Teaching and electronics labs lose reagents, optics and parts to damp every wet season.
They need a bench-top dry cabinet with a see-through chamber that keeps its own humidity.

1. We plan to sell 1,000 a year.
2. The chamber holds at least 35 litres. With the door shut, the whole cabinet fits within 400 mm wide, 400 mm deep and 750 mm high, mains cord not counted.
3. One person carries it to the bench: at most 12 kg empty.
4. It has two shelves. Each bears 4 kg and takes bottles up to 170 mm tall. Shelves move to other levels and come out for washing without tools.
5. The user sets any relative humidity from 30 to 50 %. The cabinet holds it within 5 points in rooms of 15 to 30 °C and up to 80 % humidity. It need only dry the air, never moisten it.
6. The door is opened up to 15 times a day. Nobody should have to attend to the cabinet more than once a week.
7. The contents can be seen from the front and both sides with the door shut.
8. Opening and closing take no more than 20 N at the hand. A knock must not open the door.
9. It runs on 220 V, 60 Hz through a detachable cord with an IEC 60320 C13 connector, and draws at most 50 W.
10. A 250 ml bottle that breaks inside must not wet any part at mains voltage.
11. It runs day and night unattended. If its working parts overheat, it must cut their power by itself.
12. It is wiped with water and neutral detergent.

# The design

**How much water there is to remove**

At 30 °C and 80 % humidity, room air holds about 24 g of water per cubic metre. At 30 % it holds about 9 g. A 38.6 litre chamber that swaps all its air therefore takes in 15 × 0.0386 = 0.6 g per opening, or about 62 g in a week of 15 openings a day. The amount is small, but it has to go somewhere.

The coldest room sets the temperature of the dryer. At 15 °C and 30 % humidity the frost point is about −2 °C, so a condensing surface must run below freezing and be thawed from time to time.

**Cold fins or a drying agent**

Silica gel takes up roughly 15 % of its weight at 30 % humidity, so 100 g fills in under two days. It must then be heated, with flaps that switch it between chamber and room, and it dries nothing while hot. A 40 mm Peltier module has no flaps and gives its water off as a liquid. I choose the module, though it dries nothing while it thaws.

**Where the dryer goes**

From hot fin tips to cold fin tips, the cooling stack is 80 mm deep. Wholly behind the back wall it would take this cabinet from 328 mm, handle included, to 408 mm, which is over the limit. Set through the wall it would fit, but the cold sink, 20 mm deep, and its fan would take room from the shelves.

It goes into a steel base 126 mm high. The cold fins hang in a well in the chamber floor, and melt runs down by itself. Base and chamber together stand 650 mm high.

**A clear box within 12 kg**

The walls are 5 mm acrylic and the door pane is 4 mm, about 3.7 kg in all. Glass only 4 mm thick throughout would weigh 6.5 kg and bring the cabinet to nearly 13 kg. Acrylic can also be solvent-cemented into a tight box and bears water and detergent. It does not bear alcohol.

The panels are routed, which leaves square edges for cement. White ABS frames cap the front and rear ends. ABS sills and top rails cover the side seams; they and the rear posts are sawn from extrusions.

**Shelves that stay on their studs**

Sixteen acrylic studs give four levels, 100 mm apart. With shelves on the first and third levels, 188 mm stays free under the upper shelf's lugs.

Each shelf is moulded acrylic, 283 × 274 × 6 mm, with 100 holes for air. With 4 kg spread over it, the stress on a line of holes is 40 × 266 / 8 / 864 = 1.5 MPa. Taking every section as weak as that line, the sag is about 1.2 mm across plus 1.0 mm front to back. Lugs behind the front studs stop a dragged jar from pulling the shelf out.

**Closing the door on a soft seal**

A 6 mm closed-cell sponge gasket sits in a 3.6 mm gap, a squeeze of 40 %. At its rated 7 kPa, its 7,020 mm² push back with 49 N; I allow 70 N at full squeeze.

One latch at mid-height would leave 242 mm of gasket beyond it at each end, pressed only by the door's own stiffness. Two latches 307 mm apart leave 89 mm.

Each latch is a stainless lever with two hooks. A ramp draws the door in by about 2 mm, then the pins rest on a dwell concentric with the pivot, so a push on the door cannot turn the lever. A spring crosses the pivot and snaps the lever home. To start it takes 33 N × 6.5 mm / 26 mm = 8 N plus friction, and about 1 N more as the spring stretches.

The hinges stand outside the frame. At 90° everything on the door is more than 14 mm clear of a shelf's path.

**Moving heat one way and water the other**

Two M4 screws on disc springs clamp the module between an aluminium heat sink and a cold block with 2 × 405 = 810 N. The springs hold that force as the stack warms and cools. The 16 mm block carries the cold through the floor's wall and leaves room for foam between hot and cold.

A 60 mm fan blows along the hot fins. A 40 mm fan moves chamber air over the cold ones. Their lower ends are cut at 20°, so melt drips from the tips into a 30° funnel. A felt wick plugs the drain against air and drips into a drawer that holds about 94 ml.

**Keeping liquid and heat from the mains**

A 5 mm kerb round the well holds back about 0.35 litre on the floor. Liquid that falls through the guard seeps through the wick to the drawer, which overflows outside the rear wall. The drawer's guide has splash walls, and the power supply stands above the drawer's rim.

A thermal cut-out on the heat sink breaks the module's circuit at 70 °C. The base and the deck are earthed.

**Processes at 1,000 a year**

- Frames, floor, drawer, shelves and studs are injection-moulded, with draft and even walls. The floor and drawer are flame-retardant ABS.
- Base, deck and guide are 1 mm steel, laser-cut, bent and powder-coated. Bends need corner reliefs, and earth points are masked.
- Hinges, latch levers and brackets are laser-cut stainless steel, curled or bent.
- Heat sink and cold sink are cut from aluminium extrusions.
- Gasket, flange seal, insulation and wick are die-cut.

Module, fans, 12 V supply, humidity probe, cut-out, displays and the C14 inlet with fuse and switch are bought.

**Order of assembly**

1. Fit the base with its studs, feet, display board, fan, inlet, supply and control board.
2. Clamp the cooling stack to the bare floor, where it can be tried before the box is closed. Add wick, guard and probe.
3. Cement panels, studs, posts, frames and trim round the floor; screw on the deck.
4. Plug in the chamber's wires and lower it onto four pins in the base. Drive six screws, then add drawer and shelves.
5. Build latches and door on the bench, screw the latches to the front frame, then hang the door with the levers open.

**Check against the brief**

1. Volume: processes suit 1,000 a year; not costed.
2. Size: met, 340 × 342 × 650 mm over latches, handle and drawer, against 400 × 400 × 750 mm. Chamber 38.6 litres against 35, met.
3. Mass: met, about 10 kg against 12 kg.
4. Shelves: bottle height met, at 188 mm against 170 mm. Strength isn't shown: 3 MPa with all 4 kg in the middle is a mean; the peaks at the holes, a load at the front edge and the studs have to be worked out against acrylic's long-term limit; sag about 2 mm at first under a spread load, with creep over months to be tested. Four levels and lift-out without tools, met.
5. Humidity: to be tested, also through a thaw. The keys are there to set it; the control program isn't in the model yet. The cold sink is estimated to reach −9 °C against the −2 °C needed.
6. Weekly care: met for door openings, 62 g against 94 ml. Leakage is to be tested.
7. View: met, through a 246 × 452 mm door window and clear sides.
8. Hand force: to be tested; estimates are 12 N to unlatch and 15 N to push the door to where the latches catch it. Knocks are to be tested.
9. Power: met, (28 + 2.6 for fans + about 2.5 for logic) / 0.85 ≈ 39 W against 50 W. C14 inlet, met. The supply's listing must still name a 220 V, 60 Hz input.
10. Spill: met for liquid on the floor, 0.35 litre held against 0.25. Liquid through the guard is to be tested, as 250 ml can rise to the flange seal.
11. Overheating: cut-out fitted; to be tested with the fan stopped. It guards only the module; the supply and fans must be specified with their own thermal protection and a life for constant running.
12. Cleaning: met with a damp cloth; the holes round the keys are not sealed against running water.

These weak spots stay open:

- A spill through the guard wets the chamber's 12 V fan, which must become a sealed one.
- The door bows between its hinge and latch sides, leaving an estimated quarter squeeze at the middle of top and bottom. The door frame needs stiffening there if the seal leaks.
- One hand must hold the door while the other turns the first lever; the buyer has yet to be asked about this.
- No stay limits the door, and forcing it past 195° bends the hinges. A stay has to be added.

design.py (build123d, millimetres) builds the pieces and their assembly, and ends with product, the parts list, where each made piece names the folder of its shop programs. Its other words: bodies: what moves as one, the first standing still; joins: how the copies of a body hold; joints: a tree, each at 0 in the pose drawn; after: joints that move first; holds_by: the pair that keeps a setting, or hand, or load; lifts_off: kept on by its weight, or free to be pulled out; stops: copies that meet at the end of a range; springs: their two ends; order: each copy with the way it comes from, and how far; show: about six seconds of the product at work; comes_out: pulls right out; carries: the load of its use; yearly: how many are made in a year; spec: the ratings, loads, sizes and flows of such a product; turn: leaves its place by turning; harnesses: wires and cables with their ends, holds and runs, cut to length. Part 1 of 2:

FILE: design.py
"""Automatic desiccator cabinet: a clear chamber on a steel base with a thermoelectric dryer."""
import math

from build123d import *


# Base
BASE_W, DEPTH, BASE_H, FOOT_H = 314, 300, 126, 7
SHEET, RELIEF, SEAM = 1, 3, 0.2
INSIDE_Z, DECK_Z = FOOT_H + SHEET, FOOT_H + BASE_H
DECK_H, DECK_PLAY, REAR_SCREW_X = 18, 0.4, 128  # the rear screws take the pull on the mains plug
DECK_SCREW_YS, DECK_SCREW_Z = (140, 265), 122
SEAT_PIN_D, SEAT_PIN_L, SEAT_PIN_YS = 6, 6, (55, 245)  # the deck's flanges stand on four welded pins
FEET = [(x, y) for x in (-135, 135) for y in (20, DEPTH - 20)]
M3_CLEAR, M4_CLEAR, M3_CLINCH, M4_CLINCH = 3.4, 4.5, 4.2, 5.4

# Frames and door
HEIGHT, FRAME_W, WALL, DRAFT, EDGE_R = 650, 312, 3, 0.5, 2
SIDE_X = FRAME_W / 2
DOOR_H, DOOR_T, PANE_T = 513, 14, 4
MID_Z = HEIGHT - DOOR_H / 2
DOOR_WINDOW = (246, 452)
PANE = (FRAME_W - 8, DOOR_H - 8)
PANE_Y, DOOR_GAP = DOOR_T - 0.4, 3.2  # the pane's inner face lies under the door's rim, to give the gasket room
GASKET = (PANE[0], PANE[1] - 20)  # top and bottom run close to the chamber's opening, where they bend the door least
GASKET_W, GASKET_T = 4.5, 6  # closed-cell EPDM sponge, ASTM D1056 2A0, 7 kPa, drawn free: squeezed up to 40 % at the sides, 25 % where the door bows
FRONT_Y, FRONT_END, REAR_T = DOOR_T + DOOR_GAP, 46, 18
FRONT_WINDOW, REAR_WINDOW = (286, 160, 630), (246, 156, 620)  # width, lower edge, upper edge
SEAT_H, RIB_T, PANEL_PLAY = 36, 1.6, 0.7  # flat seats for hinges and latches; ribs, and their play on the panels
HANDLE_X, HANDLE_PITCH, HANDLE_D, HANDLE_OUT, HANDLE_R, HANDLE_TAP, ROSE_T = 139.5, 102, 8, 23, 10, 7, 1

# Chamber
PANEL_T, PANEL_X = 5, 143
OUTER_X = PANEL_X + PANEL_T
FLOOR_Z, CEILING_Z = 140, 637
PANEL_Y = FRONT_Y + WALL
PANEL_L, PANEL_H = DEPTH - WALL - PANEL_Y, CEILING_Z - FLOOR_Z
BACK_Y = DEPTH - WALL - PANEL_T
TRIM_T, TRIM_WALL, TRIM_Z, SILL_H, RAIL_H, RAIL_W = 7, 2.5, 136, 25, 18, 22
POST_Y, POST_W, POST_SCREW_ZS = 270, 20, (306, 406, 506, 630)
TRIM_L, TRIM_TOP = POST_Y - POST_W / 2 - FRONT_END, CEILING_Z + PANEL_T + TRIM_WALL
POST_T, POST_THREAD, POST_TAP = SIDE_X - OUTER_X, 2.5, 5.7
STUD_D, STUD_L, SPIGOT_D, SPIGOT_L, STUD_HOLE = 9, 10, 6, 4.5, 6.1
STUD_ZS, REAR_STUD_X = (205, 305, 405, 505), 132
FRONT_STUD_Y = 28
SHELF_W, SHELF_D, SHELF_T, SHELF_HOLE, SHELF_PITCH, SHELF_ROWS = 283, 274, 6, 13, 24, 10
SHELF_PLAY, LUG_X, LUG_W, LUG_T, LUG_H, SHELF_RIB = 1, 133, 12, 3, 6, (248, 3)
SHELF_Y, SHELF_ZS = BACK_Y - SHELF_PLAY - SHELF_D / 2, [z + STUD_D / 2 for z in STUD_ZS[::2]]
FLOOR_SCREWS = [(x, y) for x in (-125, 125) for y in (60, 240)]
FLOOR_HOLE, MOULDED_PILOT = 10, (1.2, 1.1)

# Hinges and over-centre latches; latch sizes count from the frame's side and the door's face
FITTING_PITCH, SCREW_PITCH = 307, 16
FITTING_ZS = (MID_Z - FITTING_PITCH / 2, MID_Z + FITTING_PITCH / 2)
DOOR_SCREW_Y, HINGE_SCREW_Y, LATCH_SCREW_Y = 6.5, 28, 39
LEAF_T, LEAF_H, KNUCKLE_R, KNUCKLE_H, CURL = 2, 32, 3.1, 16, 300
HINGE_X, HINGE_Y = -SIDE_X - LEAF_T - KNUCKLE_R, DOOR_T + DOOR_GAP / 2
PLATE_W, PLATE_H, PLATE_T, PLATE_PLAY = 5.5, 26, 3, 0.3
KEEPER_H, KEEPER_W, KEEPER_L, KEEPER_LIP = 35, 12, 10.5, 1.5
LEVER_H, LEVER_WEB, LEVER_NOSE, LEVER_TAIL = 32, 6, 2.5, 28
LATCH_T, LATCH_PLAY, ARM_H, FORK_H, M3_SINK = 1.5, 0.4, 22, 11, 6.8
BRACKET_H, PIN_D, PIN_L, HUB_R = LEVER_H - 2 * (LATCH_T + LATCH_PLAY), 3, 12, 3.6
RIVET_D, SHOULDER_D, SHOULDER_L, PIVOT_HOLE = 2.5, 3.5, 2.1, 3.6
PIVOT, CATCH, LEVER_SWING = (11, 22), (9, 16.5), 80
HOOK_R, HOOK_DWELL, HOOK_TIP = 10.5, 12, 55  # the angles count from the keeper's pin
SPRING_FOOT, SPRING_HEAD = (3.8, 18.5), (8.5, 46)  # on bracket and lever: the spring crosses the pivot 70 degrees from shut
SPRING_D, SPRING_WIRE, SPRING_COILS, SPRING_STRETCH = 7, 1.2, 15, 4.6  # 33 N shut, 63 N on centre
SPRING_SPAN = math.dist(SPRING_FOOT, SPRING_HEAD)
SPRING_L = SPRING_SPAN + PIN_D + SPRING_WIRE

# Dryer. The stack's z counts from the heat sink's face toward the cold side, and its x points up
SINK_X, DRYER_Y, DRYER_Z = 20, 150, 88
STACK = Pos(SINK_X, DRYER_Y, DRYER_Z) * Rot(0, -90, 0)
SINK_W, SINK_L, SINK_Y, SINK_BASE, SINK_FIN_H, SINK_FINS, FIN_T = 78, 160, 38, 8, 32, (8, 18, 28, 38), 2
PELTIER, PELTIER_T, PELTIER_LEADS, LEAD_L, BLOCK_H = 40, 4.6, 30, 44, 16
COLD_W, COLD_H, COLD_BASE, COLD_FIN_H, COLD_FINS, DRIP = 66, 50, 5, 15, (4.5, 13.5), 20
POCKET, POCKET_DEEP, POCKET_R, POCKET_CORNER = PELTIER + 0.5, 1, 3, 18.5  # the module's milled seat, relieved at its corners
BLOCK_Z = PELTIER_T - POCKET_DEEP
COLD_Z = BLOCK_Z + BLOCK_H
SEAL_T, SEAL_GAP, FOAM_T, FOAM = 3, 2, 8, (58, 76)
WALL_Z = COLD_Z - SEAL_GAP - WALL
CLAMP_Y, WASHER_T, DISC_T, DISC_H, DISC_SET = 26, 0.8, 0.6, 1, 0.8  # two discs under each screw, set by 0.6 of a turn, keep 810 N on the stack
CLAMPS = [(0, -CLAMP_Y), (0, CLAMP_Y)]
MOUNTS = [(x, y) for x in (-33, 33) for y in (-22, 22)]
NTC_D, NTC_IN, NTC_X, NTC_Z = 3, 12, 8, WALL_Z / 2
CUTOUT_Y, CUTOUT_PITCH = 70, 24
CUTOUT_SCREWS = [(0, CUTOUT_Y + s * CUTOUT_PITCH / 2) for s in (-1, 1)]
WELL_W, WELL_L, KERB_Z, FUNNEL_Z, FUNNEL, SPOUT_D, SPOUT_Z = 72, 84, FLOOR_Z + 5, 36, 30, 10, 29
WELL_X = SINK_X - WALL_Z - WALL - WELL_W / 2
DRAIN_X = SINK_X - COLD_Z - COLD_BASE - COLD_FIN_H  # under the tips of the cold fins
WICK_W, WICK_L, WICK_T, WICK_GAP = 6, 11, 3, 2.2
GROMMET_Z, GROMMET_HOLE, SLIDE_W = 122, 6, 64
TRAY_W, TRAY_L, TRAY_H, TRAY_WALL, TRAY_OUT, TRAY_PLAY, SPILLWAY = 70, 186, 14, 2, 14, 0.5, (20, 4)
TRAY_Y, TRAY_Z = DEPTH + TRAY_OUT - TRAY_L / 2, INSIDE_Z + SHEET
GUIDE_W, GUIDE_H, GUIDE_Y = TRAY_W + 2 * (TRAY_PLAY + SHEET), 22, 118
GUARD_SCREWS = [(WELL_X, DRYER_Y + s * 47.5) for s in (-1, 1)]
FAN_S, FAN_T, FAN_PITCH, FAN_BORE, FAN_HUB, FAN_X, FAN_Z = 60, 15, 50, 57, 29, 40, 83
FAN_Y = DEPTH - SHEET - FAN_T
FAN_SCREWS = [(FAN_X + s * FAN_PITCH / 2, FAN_Z + t * FAN_PITCH / 2) for s in (-1, 1) for t in (-1, 1)]
STIR_S, STIR_T, STIR_PITCH, STIR_BORE, STIR_HUB = 40, 10, 32, 37.4, 21  # the chamber's fan
STIR_SCREWS = [(DRAIN_X + s * STIR_PITCH / 2, DRYER_Y + t * STIR_PITCH / 2) for s in (-1, 1) for t in (-1, 1)]
DECK_OPENING, DECK_OPENING_AT = (142, 176), (-7, 184)
PROBE, PROBE_DOWN, PROBE_HOLE = (-100, 80), 22, 10.5

# Front panel
PANEL_Z, WINDOW_H, WINDOWS = 75, 25, ((-70, 37), (-10, 48))  # middle and width of each window
DISPLAY_XS, KEY_X, LAMP_X, MARK_ZS = (-69, -3), -130, -108, (PANEL_Z + 7, PANEL_Z - 7)
FILTER_X, FILTER_T = -37, 2

# Boards and mains parts
BOARD_T, SPACER_L, STUD_FLANGE = 1.6, 10, 1
CONTROL_HOLE, DISPLAY_HOLE = 3.2, 3.7  # the display board is set on its studs until the keys stand free
FACE_Y = SHEET + STUD_FLANGE + SPACER_L
DISPLAY_BOARD, DISPLAY_BOARD_X = (166, 56), -63
DISPLAY_HOLES = [(x, y) for x in (-75, 75) for y in (-23, 23)]
CONTROL_BOARD, CONTROL, CONTROL_Z = (70, 90), (-110, 165), FOOT_H + 8
CONTROL_HOLES = [(x, y) for x in (-30, 30) for y in (-40, 40)]
STANDOFFS = [(CONTROL[0] + x, CONTROL[1] + y) for x, y in CONTROL_HOLES]
SUPPLY, SUPPLY_HOLES = (110, 115), [(x, y) for x in (-31, 31) for y in (-37, 37)]
SUPPLY_Z = FOOT_H + 18  # above the tray's rim
SUPPLY_SCREWS = [(SUPPLY[0] + x, SUPPLY[1] + y) for x, y in SUPPLY_HOLES]
TERMINALS = {name: -4.75 + 9.5 * k for k, name in enumerate(("plus", "minus", "earth", "N", "L"))}
INLET_X, INLET_Z, INLET_CUT = 128, 65, (27.5, 47.5)  # IEC 60320 C14 with a 5 x 20 fuse and a switch
INLET_TABS = {"L": (-7, -15.5), "N": (7, -15.5), "E": (0, -11.5), "L in": (-4, 10.5), "N in": (4, 10.5), "L out": (-4, 17.5), "N out": (4, 17.5)}
EARTH_STUDS, TOOTHED_T, RING_T = [(102, 272), (SUPPLY[0] + TERMINALS["earth"], 225)], 0.6, 0.8
RING_Z = INSIDE_Z + STUD_FLANGE + TOOTHED_T
BASE_TAB, DECK_TAB, TAB_H = (-100, 108), (-125, 180), 11
TIE_MOUNTS = [Location((x, DEPTH - SHEET, 41), (90, 0, 0)) for x in (40, -70)]
TIE_MOUNTS += [Location((-125, 85, INSIDE_Z)), Location((-105, 235, DECK_Z - SHEET), (180, 0, 0))]

UP = (Align.CENTER, Align.CENTER, Align.MIN)
DOWN = (Align.CENTER, Align.CENTER, Align.MAX)


def channel(width, height, thickness=SHEET):
    """Section of a strip bent to a U, with an inner radius of one thickness."""
    x = (width - thickness) / 2
    with BuildSketch() as section:
        with BuildLine():
            FilletPolyline((-x, height), (-x, thickness / 2), (x, thickness / 2), (x, height), radius=1.5 * thickness)
        trace(line_width=thickness)
    return section.sketch


def pan(width, depth, height):
    """A folded tray with relieved corners; the end walls cover the edges of the side walls."""
    with BuildPart() as tray:
        for plane, across, along in ((Plane.XZ, width, depth), (Plane.YZ, depth, width)):
            with BuildSketch(plane):
                add(channel(across, height))
            extrude(amount=along / 2 - RELIEF, both=True)
        with BuildSketch(Plane.XY.offset(RELIEF)):
            with GridLocations(width - SHEET, 0, 2, 1):
                Rectangle(SHEET, depth - 2 * (SHEET + SEAM))
            with GridLocations(0, depth - SHEET, 1, 2):
                Rectangle(width, SHEET)
        extrude(amount=height - RELIEF)
    return tray.part


def plate(width, length, thickness, radius=0, holes=(), hole=0):
    with BuildPart() as flat:
        with BuildSketch():
            RectangleRounded(width, length, radius) if radius else Rectangle(width, length)
            if holes:
                with Locations(*holes):
                    Circle(hole / 2, mode=Mode.SUBTRACT)
        extrude(amount=thickness)
    return flat.part


def make_base_shell():
    with BuildPart() as shell:
        with Locations((0, DEPTH / 2, FOOT_H)):
            add(pan(BASE_W, DEPTH, BASE_H))
        with BuildSketch(Plane.XZ):  # windows, keys and lamps
            for x, width in WINDOWS:
                with Locations((x, PANEL_Z)):
                    RectangleRounded(width, WINDOW_H, 1)
            for x, d in ((KEY_X, 6.6), (LAMP_X, 5.4)):
                with Locations(*[(x, z) for z in MARK_ZS]):
                    Circle(d / 2)
        extrude(amount=-SHEET, mode=Mode.SUBTRACT)
        with BuildSketch(Plane.XZ.offset(-DEPTH)):  # inlet, fan grille and exhaust
            with Locations((INLET_X, INLET_Z)):
                RectangleRounded(*INLET_CUT, 1)
            with Locations(*FAN_SCREWS):
                Circle(M4_CLEAR / 2)
            with Locations((0, DECK_SCREW_Z)), GridLocations(2 * REAR_SCREW_X, 0, 2, 1):
                Circle(M3_CLEAR / 2 + SEAM / 2)
            for x in range(-24, 25, 6):
                with Locations((FAN_X + x, FAN_Z)):
                    SlotOverall(round(math.sqrt(FAN_BORE**2 - 4 * x**2)) - 2, 4, rotation=90)
            with Locations((-100, 80)), GridLocations(8, 0, 10, 1):
                SlotOverall(50, 4, rotation=90)
        extrude(amount=SHEET, mode=Mode.SUBTRACT)
        with Locations((DRAIN_X, DEPTH, 0)):  # the tray's opening runs through the bend
            Box(GUIDE_W, 2 * RELIEF, TRAY_Z + TRAY_H + 1, align=UP, mode=Mode.SUBTRACT)
        with BuildSketch(Plane.XY.offset(FOOT_H)):  # fixings, exhaust and spill slots
            for places, d in ((FEET + SUPPLY_SCREWS, M4_CLINCH), (STANDOFFS, M3_CLINCH)):
                with Locations(*places):
                    Circle(d / 2)
            with Locations((0, GUIDE_Y - 26)), GridLocations(10, 0, 12, 1):
                SlotOverall(50, 4, rotation=90)
        extrude(amount=SHEET, mode=Mode.SUBTRACT)
        with BuildSketch(Plane.YZ), Locations(*[(y, DECK_SCREW_Z) for y in DECK_SCREW_YS]):
            Circle(M3_CLEAR / 2 + SEAM / 2)
        extrude(amount=BASE_W, both=True, mode=Mode.SUBTRACT)
    return shell.part


def make_deck():
    inset = 2 * (SHEET + DECK_PLAY)
    with BuildPart() as deck:
        with Locations(Location((0, DEPTH / 2, DECK_Z), (180, 0, 0))):
            add(pan(BASE_W - inset, DEPTH - inset, DECK_H))
        with BuildSketch(Plane.XY.offset(DECK_Z)):
            with Locations(DECK_OPENING_AT):
                RectangleRounded(*DECK_OPENING, 5)
            with Locations(PROBE):
                Circle(13)
            with Locations(*FLOOR_SCREWS):
                Circle(M3_CLEAR / 2)
        extrude(amount=-SHEET, mode=Mode.SUBTRACT)
        with BuildSketch(Plane.YZ):
            with Locations(*[(y, DECK_SCREW_Z) for y in DECK_SCREW_YS]):
                Circle(M3_CLINCH / 2)
        extrude(amount=BASE_W, both=True, mode=Mode.SUBTRACT)
        with BuildSketch(Plane.XZ.offset(-DEPTH)), Locations((0, DECK_SCREW_Z)), GridLocations(2 * REAR_SCREW_X, 0, 2, 1):
            Circle(M3_CLINCH / 2)
        extrude(amount=inset, mode=Mode.SUBTRACT)
    return deck.part


def make_tray_guide():  # its walls keep splashes from the board and the supply
    with BuildPart() as guide:
        with BuildSketch(Plane.XZ):
            add(channel(GUIDE_W, GUIDE_H))
        extrude(amount=GUIDE_Y + RELIEF - DEPTH)
    return guide.part


def frame_shell(height, depth, seats=()):
    """A moulded face with a drafted skirt, z from the face into the skirt, y downward from the door's middle."""
    middle = (0, (height - DOOR_H) / 2)
    with BuildPart() as shell:
        with BuildSketch(Plane.XY.offset(depth)), Locations(middle):
            RectangleRounded(FRAME_W, height, WALL)
        extrude(amount=-depth, taper=DRAFT)
        fillet(shell.edges().group_by(Axis.Z)[0], EDGE_R)
        with BuildSketch(Plane.XY.offset(depth)), Locations(middle):
            RectangleRounded(FRAME_W - 2 * WALL, height - 2 * WALL, 1.5)
        extrude(amount=WALL - depth, taper=DRAFT, mode=Mode.SUBTRACT)
        fillet(shell.edges().filter_by_position(Axis.Z, WALL - 0.01, WALL + 0.01), WALL / 4)
        for side, z in seats:
            with Locations((side * (SIDE_X - 0.5), 0, depth)), GridLocations(0, FITTING_PITCH, 1, 2):
                Box(1, SEAT_H, depth - EDGE_R, align=DOWN)
            with BuildSketch(Plane.YZ.offset(side * SIDE_X)):
                with Locations((0, z)), GridLocations(FITTING_PITCH, 0, 2, 1), GridLocations(SCREW_PITCH, 0, 2, 1):
                    Circle(M3_CLEAR / 2)
            extrude(amount=WALL + 1, both=True, mode=Mode.SUBTRACT)
            for top, count in ((z + PLATE_W / 2, 2), (z - PLATE_W / 2, 1)):  # the nut plate's pocket: two ends and a ledge
                with BuildSketch(Plane.XY.offset(top)), Locations((side * (SIDE_X - WALL - 1), 0)), GridLocations(0, FITTING_PITCH, 1, 2):
                    with GridLocations(0, PLATE_H + 2 * PLATE_PLAY + RIB_T, 1, count):
                        Rectangle(PLATE_T + 2, RIB_T)
                extrude(amount=WALL - top, taper=-DRAFT)
    return shell.part


DOOR_SEATS = ((-1, DOOR_SCREW_Y), (1, DOOR_SCREW_Y))
FRONT_SEATS = ((-1, HINGE_SCREW_Y - FRONT_Y), (1, LATCH_SCREW_Y - FRONT_Y))
HANDLE_HOLES = [(HANDLE_X, s * HANDLE_PITCH / 2) for s in (-1, 1)]


def make_door_frame():
    rebate = PANE_Y - PANE_T
    width, height = DOOR_WINDOW
    with BuildPart() as frame:
        add(frame_shell(DOOR_H, DOOR_T, DOOR_SEATS))
        with BuildSketch(Plane.XY.offset(rebate)):  # lip round the window, bosses under the handle
            RectangleRounded(width + 5, height + 5, 3)
            with Locations(*HANDLE_HOLES):
                Circle(4.2)
        extrude(amount=WALL - rebate, taper=-DRAFT)
        with BuildSketch(Plane.XY.offset(rebate)):  # ribs that back the pane and the nut plates
            with GridLocations((FRAME_W + width) / 2, FITTING_PITCH / 8, 2, 12):
                Rectangle((FRAME_W - width) / 2 - WALL, RIB_T)
            with GridLocations(80, (DOOR_H + height) / 2, 3, 2):
                Rectangle(RIB_T, (DOOR_H - height) / 2 - WALL)
            with GridLocations(FRAME_W - 2 * (WALL + PLATE_T + PLATE_PLAY) - RIB_T, FITTING_PITCH, 2, 2):
                Rectangle(RIB_T, SCREW_PITCH - 6)
        extrude(amount=WALL - rebate, taper=-DRAFT)
        with BuildSketch():
            RectangleRounded(width, height, 1)
        extrude(amount=rebate, taper=DRAFT, mode=Mode.SUBTRACT)
        with Locations(*HANDLE_HOLES):
            Cylinder(M4_CLEAR / 2, rebate, align=UP, mode=Mode.SUBTRACT)
    return frame.part


def body_frame(depth, window, seats=()):
    width, low, high = window
    top = CEILING_Z + PANEL_T + PANEL_PLAY
    with BuildPart() as frame:
        add(frame_shell(HEIGHT - DECK_Z, depth, seats))
        with BuildSketch(Plane.XY.offset(WALL)), Locations((0, MID_Z - FLOOR_Z)):  # rib that locates the panels
            Rectangle(2 * (OUTER_X + PANEL_PLAY + RIB_T), top - FLOOR_Z + RIB_T, align=(Align.CENTER, Align.MAX))
            Rectangle(2 * (OUTER_X + PANEL_PLAY), top - FLOOR_Z, align=(Align.CENTER, Align.MAX), mode=Mode.SUBTRACT)
        extrude(amount=2.5)
        with BuildSketch(), Locations((0, MID_Z - (low + high) / 2)):
            RectangleRounded(width, high - low, 2)
        extrude(amount=WALL, taper=2 * DRAFT, mode=Mode.SUBTRACT)
    return frame.part


def make_front_frame():
    return body_frame(FRONT_END - FRONT_Y, FRONT_WINDOW, FRONT_SEATS)


def make_rear_frame():
    return body_frame(REAR_T, REAR_WINDOW)


def make_door_pane():
    return plate(*PANE, PANE_T, 2, HANDLE_HOLES, M4_CLEAR)


def make_gasket():
    with BuildPart() as gasket:
        with BuildSketch():
            RectangleRounded(*GASKET, 5)
            RectangleRounded(GASKET[0] - 2 * GASKET_W, GASKET[1] - 2 * GASKET_W, 2, mode=Mode.SUBTRACT)
        extrude(amount=GASKET_T)
    return gasket.part


def make_handle():
    y = HANDLE_PITCH / 2
    with BuildPart() as handle:
        with BuildLine(Plane.YZ):
            FilletPolyline((-y, 0), (-y, HANDLE_OUT), (y, HANDLE_OUT), (y, 0), radius=HANDLE_R)
        with BuildSketch(), Locations((0, -y)):
            Circle(HANDLE_D / 2)
        sweep()
        with GridLocations(0, HANDLE_PITCH, 1, 2):
            Cylinder(2, HANDLE_TAP, align=UP, mode=Mode.SUBTRACT)  # M4
    return handle.part


def make_side_panel():
    with BuildPart() as panel:
        with BuildSketch():
            Rectangle(PANEL_L, PANEL_H, align=Align.MIN)
            with Locations(*[(FRONT_STUD_Y - PANEL_Y, z - FLOOR_Z) for z in STUD_ZS]):
                Circle(STUD_HOLE / 2, mode=Mode.SUBTRACT)
            with Locations(*[(POST_Y - PANEL_Y, z - FLOOR_Z) for z in POST_SCREW_ZS]):
                Circle(POST_THREAD / 2 + 0.25, mode=Mode.SUBTRACT)
        extrude(amount=PANEL_T)
    return panel.part


def make_rear_panel():
    studs = [(s * REAR_STUD_X, z - FLOOR_Z - PANEL_H / 2) for s in (-1, 1) for z in STUD_ZS]
    return plate(2 * PANEL_X, PANEL_H, PANEL_T, 0, studs, STUD_HOLE)


def make_top_panel():
    return plate(2 * OUTER_X, PANEL_L, PANEL_T)


def make_sill():
    with BuildPart() as sill:
        with BuildSketch(Plane.XZ):
            Rectangle(TRIM_T, SILL_H, align=Align.MIN)
            with Locations((0, TRIM_WALL)):
                Rectangle(TRIM_T - TRIM_WALL, SILL_H - 2 * TRIM_WALL, align=Align.MIN, mode=Mode.SUBTRACT)
            fillet(vertices().filter_by(lambda v: v.X > 1), 1.2)
        extrude(amount=TRIM_L / 2, both=True)
    return sill.part


def make_top_rail():
    inner, tip = TRIM_T - TRIM_WALL, TRIM_T - RAIL_W
    with BuildPart() as rail:
        with BuildSketch(Plane.XZ):
            Polygon((tip, 0), (tip, -TRIM_WALL), (inner, -TRIM_WALL), (inner, TRIM_WALL - RAIL_H), (0, TRIM_WALL - RAIL_H),
                    (0, -RAIL_H), (TRIM_T, -RAIL_H), (TRIM_T, 0), align=None)
            fillet(vertices().filter_by(lambda v: v.X > 1), 1.2)
        extrude(amount=TRIM_L / 2, both=True)
    return rail.part


def make_post():
    with BuildPart() as post:
        Box(POST_T, POST_W, TRIM_TOP - TRIM_Z, align=(Align.MIN, Align.CENTER, Align.MIN))
        with BuildSketch(Plane.YZ), Locations(*[(0, z - TRIM_Z) for z in POST_SCREW_ZS]):
            Circle(POST_THREAD / 2)
        extrude(amount=POST_TAP, mode=Mode.SUBTRACT)
    return post.part


def make_shelf_stud():  # cored from its tip for moulding
    with BuildPart() as stud:
        with BuildSketch():
            Circle(STUD_D / 2)
        extrude(amount=STUD_L, taper=DRAFT)
        fillet(stud.edges().group_by(Axis.Z)[-1], 1.5)
        with BuildSketch():
            Circle(SPIGOT_D / 2)
        extrude(amount=-SPIGOT_L, taper=DRAFT)
        with BuildSketch(Plane.XY.offset(STUD_L)):
            Circle(1.5)
        extrude(amount=2 - STUD_L - SPIGOT_L, taper=DRAFT, mode=Mode.SUBTRACT)
    return stud.part


def make_shelf():
    with BuildPart() as shelf:
        with BuildSketch():
            RectangleRounded(SHELF_W, SHELF_D, 3)
        extrude(amount=SHELF_T, taper=2 * DRAFT)
        with GridLocations(SHELF_PITCH, SHELF_PITCH, SHELF_ROWS, SHELF_ROWS):
            Cone(SHELF_HOLE / 2, SHELF_HOLE / 2 + 0.1, SHELF_T, align=UP, mode=Mode.SUBTRACT)
        behind = SHELF_Y - FRONT_STUD_Y - STUD_D / 2 - SHELF_PLAY
        with BuildSketch(), GridLocations(2 * LUG_X, 2 * behind - LUG_T, 2, 2):  # lugs hang behind the front studs, either way round
            RectangleRounded(LUG_W, LUG_T, 1)
        extrude(amount=-LUG_H, taper=2 * DRAFT)
        between = PANEL_X - STUD_L - SHELF_PLAY
        with BuildSketch(), GridLocations(0, 2 * between - LUG_T, 1, 2):  # ribs centre it between the studs if it is laid in crosswise
            RectangleRounded(SHELF_RIB[0], LUG_T, 1)
        extrude(amount=-SHELF_RIB[1], taper=2 * DRAFT)
    return shelf.part


def well(wall):
    """The room of the dryer's well, grown by a wall: drafted sides over a funnel."""
    grow, tip = wall + (KERB_Z - DRYER_Z) * math.tan(math.radians(DRAFT)), FUNNEL_Z - wall / math.cos(math.radians(FUNNEL))
    with BuildPart() as room:
        with BuildSketch(Plane.XY.offset(KERB_Z)), Locations((WELL_X, DRYER_Y)):
            RectangleRounded(WELL_W + 2 * grow, WELL_L + 2 * grow, 4 + grow)
        extrude(amount=SPOUT_Z - KERB_Z, taper=DRAFT)
        with Locations((DRAIN_X, DRYER_Y, tip)):
            Cone(1, 1 + (KERB_Z - tip) / math.tan(math.radians(FUNNEL)), KERB_Z - tip, align=UP, mode=Mode.INTERSECT)
    return room.part


def floor_moulding():
    """The chamber's floor with the dryer's well, whose rim stands up as a kerb against spills."""
    with BuildPart() as floor:
        with Locations((0, PANEL_Y + PANEL_L / 2, FLOOR_Z)):
            Box(2 * OUTER_X, PANEL_L, WALL, align=DOWN)
        with BuildSketch(Plane.XZ.offset(-DRYER_Y)), Locations((0, FLOOR_Z - WALL)):  # draft for the mould's slide
            Polygon((0, 0), (0, -1.5), (OUTER_X, 0), align=None)
        extrude(amount=SLIDE_W / 2, both=True)
        add(well(WALL))
        with Locations((DRAIN_X, DRYER_Y, SPOUT_Z)):
            Cone(SPOUT_D / 2, SPOUT_D / 2 + 0.2, FUNNEL_Z - SPOUT_Z, align=UP)
        with Locations(STACK), Locations(*MOUNTS):  # bosses that carry the heat sink
            Cone(3.2, 3.5, WALL_Z + 1, align=UP)
            Cone(*MOULDED_PILOT, WALL_Z - 2, align=UP, mode=Mode.SUBTRACT)
        with Locations(*[(x, y, FLOOR_Z - WALL) for x, y in GUARD_SCREWS]):
            Cone(3.5, 3.3, KERB_Z - FLOOR_Z + WALL, align=UP)
            Cone(3.4, 3.5, 4, align=DOWN)
        with Locations(*[(x, y, KERB_Z) for x, y in GUARD_SCREWS]):
            Cone(*MOULDED_PILOT[::-1], FLOOR_HOLE, align=DOWN, mode=Mode.SUBTRACT)
        add(well(0), mode=Mode.SUBTRACT)
        with BuildSketch(Plane(STACK).offset(WALL_Z - 1)):  # the cold block and its screws pass through the wall
            RectangleRounded(PELTIER + 1.5, PELTIER + 1.5, 1)
            with Locations(*CLAMPS):
                Circle(2.5)
        extrude(amount=WALL + 2, taper=2 * DRAFT, mode=Mode.SUBTRACT)
        with BuildSketch(Plane.XY.offset(SPOUT_Z)), Locations((DRAIN_X, DRYER_Y)):  # the drain squeezes the wick
            Rectangle(WICK_W, WICK_GAP)
        extrude(amount=WICK_L, taper=-DRAFT, mode=Mode.SUBTRACT)
        with Locations(*[(x, y, DECK_Z) for x, y in FLOOR_SCREWS]):
            Cone(3.4, 3.5, FLOOR_Z - DECK_Z, align=UP)
            with Locations((0, 0, FLOOR_Z - DECK_Z)):
                Cone(3.5, 3.3, 5, align=UP)
            Cone(*MOULDED_PILOT, FLOOR_HOLE, align=UP, mode=Mode.SUBTRACT)
        with Locations((*PROBE, FLOOR_Z)):
            Cylinder(PROBE_HOLE / 2, WALL, align=DOWN, mode=Mode.SUBTRACT)
    return floor.part


GROMMET_X = WELL_X - WELL_W / 2 - WALL - (GROMMET_Z - DRYER_Z) * math.tan(math.radians(DRAFT))


def make_floor():
    with BuildPart() as floor:
        add(floor_moulding())
        with BuildSketch(Plane.YZ.offset(GROMMET_X)), Locations((DRYER_Y, GROMMET_Z)):
            Circle(GROMMET_HOLE / 2)
        extrude(amount=WALL + 1, both=True, mode=Mode.SUBTRACT)
    return floor.part


def hinge_leaf(screw_at, knuckles):
    """A leaf that runs to -y from its curled knuckles, each given by its middle and height."""
    notch, outer = 4.5, KNUCKLE_R + LEAF_T
    with BuildPart() as leaf:
        with BuildSketch(Plane.YZ.offset(KNUCKLE_R)):
            with Locations((-notch, 0)):
                Rectangle(screw_at, LEAF_H, align=(Align.MAX, Align.CENTER))
            fillet(vertices().group_by(Axis.X)[0], 2)
            for z, height in knuckles:
                with Locations((-notch / 2, z)):
                    Rectangle(notch, height)
            with Locations((-screw_at, 0)), GridLocations(0, SCREW_PITCH, 1, 2):
                Circle(M3_CLEAR / 2, mode=Mode.SUBTRACT)
        extrude(amount=LEAF_T)
        for z, height in knuckles:
            with BuildSketch(Plane.XZ), Locations((outer - LEAF_T / 2, z)):
                Rectangle(LEAF_T, height)
            revolve(axis=Axis.Z, revolution_arc=CURL)
    return leaf.part


def make_door_leaf():
    return hinge_leaf(HINGE_Y - DOOR_SCREW_Y, [(0, KNUCKLE_H - 0.6)])


def make_frame_leaf():
    height = (LEAF_H - KNUCKLE_H) / 2
    return hinge_leaf(HINGE_SCREW_Y - HINGE_Y, [(s * (LEAF_H - height) / 2, height) for s in (-1, 1)])


def make_nut_plate():  # two M3 threads
    return plate(PLATE_W, PLATE_H, PLATE_T, 0, [(0, s * SCREW_PITCH / 2) for s in (-1, 1)], 3)


def keeper_bar():
    """The keeper's extruded section: a block with a lip over the door's face and an arm for the pins."""
    x, y = CATCH
    eye = KEEPER_W - x
    with BuildPart() as bar:
        with BuildSketch():
            Polygon((-4, 0), (-4, -KEEPER_LIP), (KEEPER_W, -KEEPER_LIP), (KEEPER_W, y + eye), (x - eye, y + eye), (x - eye, KEEPER_L),
                    (0, KEEPER_L), (0, 0), align=None)
            fillet(vertices().filter_by(lambda v: v.Y > y or v.X > x), 2)
        extrude(amount=KEEPER_H / 2, both=True)
    return bar.part


def make_keeper():
    with BuildPart() as keeper:
        add(keeper_bar())
        with BuildSketch(Plane.XZ.offset(-KEEPER_L)):  # room for the lever's spring and hooks
            Rectangle(2 * KEEPER_W, FORK_H)
            with GridLocations(0, KEEPER_H, 1, 2):
                Rectangle(2 * KEEPER_W, KEEPER_H - ARM_H)
        extrude(amount=-KEEPER_L, mode=Mode.SUBTRACT)
        with Locations(CATCH):
            Hole(PIN_D / 2)
        with Locations(Plane.YZ.offset(KEEPER_W)), Locations((DOOR_SCREW_Y, 0)), GridLocations(0, SCREW_PITCH, 1, 2):
            CounterSinkHole(M3_CLEAR / 2, M3_SINK / 2, counter_sink_angle=90)
    return keeper.part


def make_latch_bracket():
    (x, y), end, leg, z = PIVOT, FRONT_END - 1, 2 * LATCH_T + 0.5, (BRACKET_H - LATCH_T) / 2
    shut = x + LEVER_WEB - 2 * LATCH_T + math.sqrt(LATCH_T**2 - (LATCH_T - LATCH_PLAY) ** 2)  # the shut lever's bends lie on the cheeks
    with BuildPart() as bracket:
        with BuildSketch(Plane.XZ.offset(-end)):
            add(channel(BRACKET_H, leg, LATCH_T), rotation=-90)
        extrude(amount=end - y - 5)
        with BuildSketch(Plane.XY.offset(z), Plane.XY.offset(-z)):
            Polygon((leg, y - 3), (x, y - 3), (shut, y + 6), (shut, y + 12), (6, y + 18), (6, end), (leg, end), align=None)
            with Locations(Location(PIVOT, -LEVER_SWING)), Locations((0, LEVER_NOSE)):
                Rectangle(LEVER_WEB, 3.2, align=(Align.MIN, Align.MAX))  # stops the open lever
            for at, radius, hole in ((PIVOT, HUB_R, RIVET_D), (SPRING_FOOT, PIN_D, PIN_D)):
                with Locations(at):
                    Circle(radius)
                    Circle(hole / 2, mode=Mode.SUBTRACT)
        extrude(amount=LATCH_T / 2, both=True)
        with BuildSketch(Plane.YZ), Locations((LATCH_SCREW_Y, 0)), GridLocations(0, SCREW_PITCH, 1, 2):
            Circle(M3_CLEAR / 2)
        extrude(amount=LATCH_T, mode=Mode.SUBTRACT)
    return bracket.part


LEVER_PIN = (SPRING_HEAD[0] - PIVOT[0], SPRING_HEAD[1] - PIVOT[1])


def make_latch_lever():
    """Each cheek is a hook: a ramp draws the keeper's pin onto a dwell. Pushed further, the pin meets the bracket's hub and not the lever."""
    pin, leg, z = Vector(CATCH) - Vector(PIVOT), 3 * LATCH_T, (LEVER_H - LATCH_T) / 2
    hub, seat = HUB_R - LATCH_PLAY, pin.length + PIN_D / 2

    def polar(radius, angle):
        return pin.normalized().rotate(Axis.Z, angle) * radius

    with BuildPart() as lever:
        with BuildSketch(Plane.XZ.offset(-LEVER_TAIL)), Locations((LEVER_WEB, 0)):
            add(channel(LEVER_H, leg, LATCH_T), rotation=90)
        extrude(amount=LEVER_TAIL - LEVER_NOSE)
        with BuildSketch(Plane.XY.offset(z), Plane.XY.offset(-z)):
            with BuildLine():
                dwell = ThreePointArc(polar(seat, -HOOK_DWELL), polar(seat, 0), polar(seat, HOOK_DWELL))
                ramp = TangentArc(dwell @ 1, polar(HOOK_R - 1, HOOK_TIP), tangent=dwell % 1)
                back = ThreePointArc(polar(HOOK_R, -135), polar(HOOK_R, 0), polar(HOOK_R, HOOK_TIP))
                TangentArc(back @ 1, ramp @ 1, tangent=back % 1)
                throat = TangentArc(dwell @ 0, polar(hub, -HOOK_DWELL), tangent=-(dwell % 0))
                boss = ThreePointArc(throat @ 1, polar(hub, 90), polar(hub, -135))
                Line(boss @ 1, back @ 0)
            make_face()
            Polygon((-8, LEVER_NOSE), (LEVER_WEB - leg, LEVER_NOSE), (LEVER_WEB - leg, LEVER_TAIL), (-5, LEVER_TAIL), (-8, 5), align=None)
            fillet(vertices().group_by(Axis.Y)[-1].sort_by(Axis.X)[0], 2.5)
            Circle(PIVOT_HOLE / 2, mode=Mode.SUBTRACT)
            with Locations(LEVER_PIN):
                Circle(PIN_D / 2, mode=Mode.SUBTRACT)
        extrude(amount=LATCH_T / 2, both=True)
    return lever.part


def make_latch_spring():
    with BuildPart() as spring:
        add(make_round((SPRING_D, 0, SPRING_L), bore=SPRING_D - 2 * SPRING_WIRE))
        with BuildSketch(Plane.XZ), Locations((0, SPRING_L / 2)), GridLocations(0, SPRING_SPAN, 1, 2):
            Circle(PIN_D / 2)
        extrude(amount=SPRING_D, both=True, mode=Mode.SUBTRACT)
    return spring.part


def finned(width, length, base, fins, height):
    """An extruded sink, its flat face on z = 0 and its fins along y, alike on both sides of its middle."""
    with BuildPart() as sink:
        with BuildSketch(Plane.XZ):
            Rectangle(width, base, align=(Align.CENTER, Align.MIN))
            with Locations(*[(s * x, 0) for s in (-1, 1) for x in fins]):
                Rectangle(FIN_T, base + height, align=(Align.CENTER, Align.MIN))
            fillet(vertices().filter_by(lambda v: v.Y > 1), 0.6)
        extrude(amount=length / 2, both=True)
    return sink.part


SINK_HOLES = ((CLAMPS, M4_CLEAR), (MOUNTS, M3_CLEAR))


def heat_sink_bar():
    return Pos(0, SINK_Y) * Rot(0, 180, 0) * finned(SINK_W, SINK_L, SINK_BASE, SINK_FINS, SINK_FIN_H)


def make_heat_sink():
    with BuildPart() as sink:
        add(heat_sink_bar())
        with BuildSketch():
            Rectangle(POCKET, POCKET)
            with GridLocations(2 * POCKET_CORNER, 2 * POCKET_CORNER, 2, 2):
                Circle(POCKET_R)
        extrude(amount=-POCKET_DEEP, mode=Mode.SUBTRACT)
        for places, d in (*SINK_HOLES, (CUTOUT_SCREWS, 3)):
            with Locations(*places):
                Cylinder(d / 2, SINK_BASE, align=DOWN, mode=Mode.SUBTRACT)
    return sink.part


def cold_sink_bar():
    return finned(COLD_W, 2 * COLD_H, COLD_BASE, COLD_FINS, COLD_FIN_H)


def make_cold_sink():  # it hangs with y up; the lower end is sawn aslant, so that the melt drips from the fins' tips
    with BuildPart() as sink:
        add(cold_sink_bar())
        split(bisect_by=Plane.XZ.offset(-COLD_H / 2))
        split(bisect_by=Plane((0, -COLD_H / 2, 0), z_dir=Vector(0, 1, 0).rotate(Axis.X, DRIP)))
        with GridLocations(2 * CLAMP_Y, 0, 2, 1):
            Cylinder(2, COLD_BASE, align=UP, mode=Mode.SUBTRACT)  # M4
    return sink.part


NTC_HOLE, NTC_UP = NTC_D + 0.1, NTC_Z - BLOCK_Z


def make_cold_block():
    with BuildPart() as block:
        Box(PELTIER, PELTIER, BLOCK_H, align=UP)
        with BuildSketch(Plane.XZ.offset(PELTIER / 2)), Locations((NTC_X, NTC_UP)):
            Circle(NTC_HOLE / 2)
        extrude(amount=-NTC_IN, mode=Mode.SUBTRACT)
    return block.part


def make_insulation():
    with BuildPart() as foam:
        add(plate(*FOAM, FOAM_T, 3))
        Box(PELTIER, PELTIER, FOAM_T, align=UP, mode=Mode.SUBTRACT)
        Box(FOAM_T, 2 * CLAMP_Y + 6, FOAM_T, align=UP, mode=Mode.SUBTRACT)
    return foam.part


def make_flange_seal():  # closed-cell sponge, squeezed by a third
    with BuildPart() as seal:
        add(plate(COLD_H, COLD_W, SEAL_T, 2, CLAMPS, M4_CLEAR))
        Box(PELTIER + 1, PELTIER + 1, SEAL_T, align=UP, mode=Mode.SUBTRACT)
    return seal.part


def make_wick():  # it plugs the drain against air, and drips from above the tray's rim
    return plate(WICK_W, WICK_L, WICK_T)


def make_tray():  # a drawer in the rear wall
    with BuildPart() as tray:
        for wall, mode in ((0, Mode.ADD), (TRAY_WALL, Mode.SUBTRACT)):
            with BuildSketch(Plane.XY.offset(TRAY_H)):
                RectangleRounded(TRAY_W - 2 * wall, TRAY_L - 2 * wall, 8 - wall)
            extrude(amount=wall - TRAY_H, taper=4 * DRAFT, mode=mode)
            fillet(tray.edges().filter_by_position(Axis.Z, wall - 0.01, wall + 0.01), 3 - wall)
        with BuildSketch(Plane.XY.offset(TRAY_H)), Locations((0, DEPTH - TRAY_Y)), GridLocations(TRAY_W + 6, 0, 2, 1):  # ears: stop and grip
            Rectangle(10, TRAY_WALL, align=(Align.CENTER, Align.MIN))
        extrude(amount=4 - TRAY_H, taper=DRAFT)
        with BuildSketch(Plane.XY.offset(TRAY_H)), Locations((0, TRAY_L / 2)):  # it overflows outside the base
            Rectangle(SPILLWAY[0], 4 * TRAY_WALL)
        extrude(amount=-SPILLWAY[1], taper=10 * DRAFT, mode=Mode.SUBTRACT)
    return tray.part


def make_guard():  # the fan draws air in over the cold fins, and it leaves upward through the short slots
    with BuildPart() as guard:
        with BuildSketch():
            with Locations((WELL_X, DRYER_Y)):
                RectangleRounded(WELL_W + 8, WELL_L + 22, 5)
            with Locations(*GUARD_SCREWS, *STIR_SCREWS):
                Circle(M3_CLEAR / 2, mode=Mode.SUBTRACT)
            for y in range(-15, 16, 6):
                with Locations((DRAIN_X, DRYER_Y + y)):
                    SlotOverall(round(math.sqrt(STIR_BORE**2 - 4 * y**2)) - 1, 4.5, mode=Mode.SUBTRACT)
            with Locations((WELL_X - WELL_W / 2 + 12, DRYER_Y)), GridLocations(0, 8, 1, 9):
                SlotOverall(20, 4.5, mode=Mode.SUBTRACT)
        extrude(amount=SHEET)
    return guard.part


def make_display_filter():
    return plate(114, WINDOW_H + 10, FILTER_T, 2)


def make_display_board():
    return plate(*DISPLAY_BOARD, BOARD_T, 0, DISPLAY_HOLES, DISPLAY_HOLE)


def make_control_board():
    return plate(*CONTROL_BOARD, BOARD_T, 0, CONTROL_HOLES, CONTROL_HOLE)


# Bought parts
def make_screw(d, length, head_d, head_h, key=0):
    """A round-headed screw with a hexagon socket, or else a cross recess."""
    with BuildPart() as screw:
        Cylinder(head_d / 2, head_h, align=UP)
        fillet(screw.edges().group_by(Axis.Z)[-1], 0.35 * d)
        Cylinder(d / 2, length, align=DOWN)
        with BuildSketch(Plane.XY.offset(head_h)):
            if key:
                RegularPolygon(key / 2, 6, major_radius=False)
            else:
                Rectangle(d, d / 4)
                Rectangle(d / 4, d)
        extrude(amount=-0.6 * head_h, mode=Mode.SUBTRACT)
    return screw.part


def make_sunk_screw():
    with BuildPart() as screw:
        Cone(1.5, 3.35, 1.85, align=DOWN)
        Cylinder(1.5, 20, align=DOWN)
        with BuildSketch():
            RegularPolygon(1, 6, major_radius=False)
        extrude(amount=-1.1, mode=Mode.SUBTRACT)
    return screw.part


def make_disc_spring():
    with BuildPart() as disc:
        with BuildSketch(Plane.XZ):
            Polygon((6, 0), (6, DISC_T), (2.1, DISC_H), (2.1, DISC_H - DISC_T), align=None)
        revolve(axis=Axis.Z)
    return disc.part


def make_nut(d, flats, height):
    with BuildPart() as nut:
        with BuildSketch():
            RegularPolygon(flats / 2, 6, major_radius=False)
            Circle(d / 2, mode=Mode.SUBTRACT)
        extrude(amount=height)
    return nut.part


def make_round(*steps, bore=0):
    """Pins, washers, studs and clinch nuts, as steps of (diameter, from z, to z)."""
    with BuildPart() as part:
        for d, low, high in steps:
            with Locations((0, 0, low)):
                Cylinder(d / 2, high - low, align=UP)
        if bore:
            Hole(bore / 2)
    return part.part


def make_hinge_pin():
    with BuildPart() as pin:
        with BuildSketch(Plane.XZ):
            with BuildLine():
                Polyline((5.25, 0), (3, 0), (3, -LEAF_H), (5.25, -LEAF_H))
                TangentArc((0, -LEAF_H - 3.6), (5.25, -LEAF_H), tangent=(1, 0))
                Line((0, -LEAF_H - 3.6), (0, 3.6))
                TangentArc((0, 3.6), (5.25, 0), tangent=(1, 0))
            make_face()
        revolve(axis=Axis.Z)
    return pin.part


FOOT_SEAT = 2.8


def make_foot():
    with BuildPart() as foot:
        Cone(10, 11, FOOT_H, align=DOWN)
        fillet(foot.edges().group_by(Axis.Z)[0], 2)
        Hole(2.15)
        with Locations((0, 0, -FOOT_SEAT)):
            Cylinder(4.5, FOOT_H, align=DOWN, mode=Mode.SUBTRACT)
    return foot.part


RING_BORE, CORD, GROOVE = 12, 1.5, 1.2


def make_humidity_sensor():
    with BuildPart() as probe:
        add(make_round((9, -PROBE_DOWN, -4), (19, -4, 0), (10, 0, 11), (8, 11, 19)))
        add(make_round((RING_BORE + 4.2, -GROOVE, 0), bore=RING_BORE), mode=Mode.SUBTRACT)
    return probe.part


def make_sensor_seal():
    with BuildPart() as ring:
        Torus((RING_BORE + CORD) / 2, CORD / 2)
    return ring.part


def make_tie_mount():
    with BuildPart() as mount:
        add(plate(19, 19, 1.5, 2))
        Box(9, 9, 5, align=UP)
        with Locations((0, 0, 1.5)):
            Box(4, 9, 2, align=UP, mode=Mode.SUBTRACT)
            Box(9, 4, 2, align=UP, mode=Mode.SUBTRACT)
    return mount.part


def make_peltier():
    with BuildPart() as module:
        Box(PELTIER, PELTIER, PELTIER_T, align=UP)
        with BuildSketch(Plane.XZ), Locations((0, PELTIER_T / 2)), GridLocations(PELTIER_LEADS, 0, 2, 1):
            Circle(0.85)
        extrude(amount=LEAD_L)
    return module.part


def make_cutout():
    with BuildPart() as cutout:
        with BuildSketch():
            SlotOverall(32, 8, rotation=90)
            Circle(10)
            with GridLocations(0, CUTOUT_PITCH, 1, 2):
                Circle(M3_CLEAR / 2, mode=Mode.SUBTRACT)
        extrude(amount=0.7)
        Cylinder(8.5, 4.5, align=UP)
        Cylinder(7.5, 11, align=UP)
        with GridLocations(0, 12, 1, 2):
            Box(6.3, 0.8, 20, align=UP)
    return cutout.part


def make_fan_frame(side, depth, pitch, bore, hub, hole):
    with BuildPart() as frame:
        add(plate(side, side, depth, 4, [(s * pitch / 2, t * pitch / 2) for s in (-1, 1) for t in (-1, 1)], hole))
        Hole(bore / 2)
        with BuildSketch():
            Circle(hub / 2)
            with PolarLocations((bore + hub) / 4, 3, start_angle=180):
                Rectangle((bore - hub) / 2 + 2, 3.8)
        extrude(amount=2.4)
    return frame.part


def make_fan_rotor(depth, bore, hub):
    height = depth - 3.4
    with BuildPart() as rotor:
        with Locations((0, 0, depth / 2 + 1)):
            Cylinder(hub / 2, height)
            with PolarLocations((bore + hub) / 4 - 1.5, 7):
                Box((bore - hub) / 2 - 0.4, height + 1.4, 1, rotation=(40, 0, 0))
    return rotor.part


def make_earth_tab():
    with BuildPart() as tab:
        Cylinder(4, STUD_FLANGE, align=UP)
        Box(6.3, 0.8, TAB_H, align=UP)
    return tab.part


def make_supply():
    with BuildPart() as supply:
        Box(82, 99, 5, align=UP)
        with Locations((0, -8.5, 0)):
            Box(82, 82, 30, align=UP)
        with Locations((0, -8.5, 30)), GridLocations(8, 8, 8, 8):
            Cylinder(2.5, 2, mode=Mode.SUBTRACT)
        with Locations((TERMINALS["earth"], 40, 0)):  # covered terminal block
            Box(49, 15, 27, align=UP)
        with Locations(*[(x, 41, 17) for x in TERMINALS.values()]):
            Box(8, 13, 8, align=UP, mode=Mode.SUBTRACT)
        with Locations(*SUPPLY_HOLES):
            Cylinder(1.5, 3, align=UP, mode=Mode.SUBTRACT)  # screws may enter 2 mm
    return supply.part


ROCKER_UP = 14


def make_inlet():
    with BuildPart() as inlet:
        add(plate(31, 51.5, 3, 2))
        with BuildSketch():
            RectangleRounded(INLET_CUT[0] - 0.4, INLET_CUT[1] - 0.4, 2.3)
        extrude(amount=-24)
        with BuildSketch(Plane.XY.offset(3)), Locations((0, -13.5)):  # IEC 60320 C14
            Polygon((-12.3, -8.3), (12.3, -8.3), (12.3, 3.3), (7.3, 8.3), (-7.3, 8.3), (-12.3, 3.3), align=None)
        extrude(amount=-16.5, mode=Mode.SUBTRACT)
        with Locations(*[(*INLET_TABS[pin], -14) for pin in "LNE"]):
            Box(2, 4, 15.5, align=UP)
        with Locations(*[(*tab, -24) for tab in INLET_TABS.values()]):
            Box(0.8, 4.8, 8, align=DOWN)
        with Locations((0, ROCKER_UP, 3)):
            Box(19.2, 13, 18, mode=Mode.SUBTRACT)
        with BuildSketch(Plane.XZ):  # snaps
            Polygon((13.25, -1.3), (13.25, -8), (14.5, -1.3), align=None)
            mirror(about=Plane.YZ)
        extrude(amount=4, both=True)
        with BuildSketch(Plane.XY.offset(3)):  # fuse drawer
            Rectangle(24, 8)
            Rectangle(23, 7, mode=Mode.SUBTRACT)
        extrude(amount=-1.5, mode=Mode.SUBTRACT)
    return inlet.part


def make_rocker():
    with BuildPart() as rocker:
        with BuildSketch(Plane.XZ):
            Polygon((-8.8, 3.2), (-8.2, -3), (8.2, -3), (8.8, 3.2), (0, 1.8), align=None, rotation=9)
        extrude(amount=6.3, both=True)
    return rocker.part


def segments():
    with BuildSketch() as bars:
        with GridLocations(12.7, 0, 2, 1), Locations(Rot(0, 0, -6)):
            with GridLocations(0, 6.5, 1, 3):
                SlotOverall(5.2, 1.3, rotation=6)
            with GridLocations(6.8, 6.5, 2, 2):
                SlotOverall(5.4, 1.3, rotation=90)
    return bars.sketch


def make_display():
    with BuildPart() as display:
        with BuildSketch(Plane.XY.offset(1)):
            Rectangle(25, 19)
            add(segments(), mode=Mode.SUBTRACT)
        extrude(amount=7)
    return display.part


def make_display_segments():
    with BuildPart() as lights:
        Box(24, 18, 1, align=UP)
        extrude(segments(), amount=8)
    return lights.part


def make_lamp():
    with BuildPart() as lamp:
        add(make_round((5.8, 0, 1), (5, 1, 8.6)))
        fillet(lamp.edges().group_by(Axis.Z)[-1], 2.4)
        Box(3, 0.5, 4, align=DOWN)
    return lamp.part


def make_key_switch():
    with BuildPart() as switch:
        Box(6, 6, 3.5, align=UP)
        with Locations((0, 0, 2.45)):
            Cylinder(1.85, 2, align=UP, mode=Mode.SUBTRACT)
    return switch.part


# Turns that lay a piece's z along an axis of the product
BACK, FORE, UNDER = Rot(-90, 0, 0), Rot(90, 0, 0), Rot(180, 0, 0)
RIGHT = Plane.YZ.location
HALF = Rot(0, 0, 180)
OUT = {1: RIGHT, -1: HALF * RIGHT}
HAND = {1: Rot(0, 0, 0), -1: HALF}
SIDES = (-1, 1)
INLET_AT = Pos(INLET_X, DEPTH, INLET_Z) * BACK * HALF
PANEL_STUDS = [(DISPLAY_BOARD_X + x, PANEL_Z + z) for x, z in DISPLAY_HOLES]
DECK_SCREWS = [Pos(s * BASE_W / 2, y, DECK_SCREW_Z) * OUT[s] for s in SIDES for y in DECK_SCREW_YS]
DECK_SCREWS += [Pos(s * REAR_SCREW_X, DEPTH, DECK_SCREW_Z) * BACK for s in SIDES]
SPRING_AT = Plane(SPRING_FOOT, z_dir=Vector(SPRING_HEAD) - Vector(SPRING_FOOT)).offset((SPRING_SPAN - SPRING_L) / 2).location
LATCHES = [Pos(SIDE_X, 0, z) for z in FITTING_ZS]
ENDS = (UNDER, Location())
CLAMP_SEATS = [STACK * Pos(x, y, -SINK_BASE) * UNDER for x, y in CLAMPS]
DISCS = (Pos(0, 0, WASHER_T + DISC_SET) * UNDER, Pos(0, 0, WASHER_T + DISC_SET))
STIR_AT = Pos(DRAIN_X, DRYER_Y, KERB_Z - STIR_T)
IN_DOOR, IN_HINGE, IN_LATCH = (SIDE_X - WALL - below_rim * math.tan(math.radians(DRAFT))
                               for below_rim in (DOOR_T - DOOR_SCREW_Y, FRONT_END - HINGE_SCREW_Y, FRONT_END - LATCH_SCREW_Y))
NUT_PLATES = ((-1, IN_DOOR, DOOR_SCREW_Y), (1, IN_DOOR, DOOR_SCREW_Y), (-1, IN_HINGE, HINGE_SCREW_Y), (1, IN_LATCH, LATCH_SCREW_Y))

FITTINGS = ((-1, LEAF_T, DOOR_SCREW_Y), (-1, LEAF_T, HINGE_SCREW_Y), (1, LATCH_T, LATCH_SCREW_Y))  # side, thickness and y of leaves and brackets
SCREW_ZS = [z + s * SCREW_PITCH / 2 for z in FITTING_ZS for s in SIDES]

if __name__ == "__main__":
    side_panel, sill, top_rail, post, shelf_stud, shelf = make_side_panel(), make_sill(), make_top_rail(), make_post(), make_shelf_stud(), make_shelf()
    door_leaf, frame_leaf, hinge_pin, nut_plate, keeper = make_door_leaf(), make_frame_leaf(), make_hinge_pin(), make_nut_plate(), make_keeper()
    bracket, lever, insulation, foot = make_latch_bracket(), make_latch_lever(), make_insulation(), make_foot()
    display, lights, lamp, key_switch = make_display(), make_display_segments(), make_lamp(), make_key_switch()
    key, tie_mount = make_round((3.5, 2.7, 8), (5.6, 8, 13)), make_tie_mount()
    lever_pin, bracket_pin, keeper_pin = make_round((PIN_D, 0, LEVER_H)), make_round((PIN_D, 0, 28)), make_round((PIN_D, 0, PIN_L))
    rivet = make_round((4, -LATCH_T - 0.8, -LATCH_T), (RIVET_D, -LATCH_T, 0), (SHOULDER_D, 0, SHOULDER_L), (6, SHOULDER_L, SHOULDER_L + 1))
    latch_spring, earth_tab = make_latch_spring(), make_earth_tab()
    clinch_m3, clinch_m4 = make_round((M3_CLINCH, -0.9, 0), (6.3, 0, 1.5), bore=3), make_round((M4_CLINCH, -0.9, 0), (7.9, 0, 2), bore=4)
    standoff, supply_standoff = make_round((M3_CLINCH, 0, 8), bore=3), make_round((M4_CLINCH, 0, SUPPLY_Z - FOOT_H), bore=3.2)
    earth_stud, toothed_washer = make_round((5.5, 0, STUD_FLANGE), (3.5, 0, 2), (4, 2, 12)), make_round((8, 0, TOOTHED_T), bore=4.3)
    seat_pin, grommet = make_round((SEAT_PIN_D, 0, SEAT_PIN_L)), make_round((9, -1.5, 0), (GROMMET_HOLE, 0, WALL), (9, WALL, WALL + 1.5), bore=2.5)
    weld_stud, spacer = make_round((4.5, 0, STUD_FLANGE), (2.7, 0, 2), (3, 2, 16)), make_round((6, 0, SPACER_L), bore=3.2)
    rose, washer = make_round((12, 0, ROSE_T), bore=4.3), make_round((9, 0, WASHER_T), bore=4.3)
    nut_m3, lock_nut, flange_nut = make_nut(3, 5.5, 2.4), make_nut(4, 7, 5), make_nut(4, 7, 4.6) + make_round((10, 0, 0.8), bore=4)
    deck_screw, keeper_screw, post_screw, disc = make_screw(3, 6, 5.7, 1.65, 2), make_sunk_screw(), make_screw(2.5, 10, 5, 2.1), make_disc_spring()
    fitting_screw, handle_screw, clamp_screw = make_screw(3, 8, 5.7, 1.65, 2), make_screw(4, 20, 7.6, 2.2, 2.5), make_screw(4, 35, 7, 4, 3)
    board_screw, supply_screw = make_screw(3, 6, 5.6, 2.4), make_screw(3, 20, 5.6, 2.4)
    foot_screw, fan_screw = make_screw(4, 8, 8, 3.1), make_screw(4, 25, 8, 3.1)
    tapping_screw, sink_screw = make_screw(2.9, 9.5, 5.5, 2.4), make_screw(2.9, 19, 5.5, 2.4)
    stir_screw, stir_nut = make_screw(3, 16, 5.6, 2.4), make_nut(3, 5.5, 4)
    assembly = Compound(children=[
        Location() * make_base_shell(),  # Base shell-1
        Pos(DRAIN_X, GUIDE_Y, INSIDE_Z) * make_tray_guide(),  # Tray guide-1
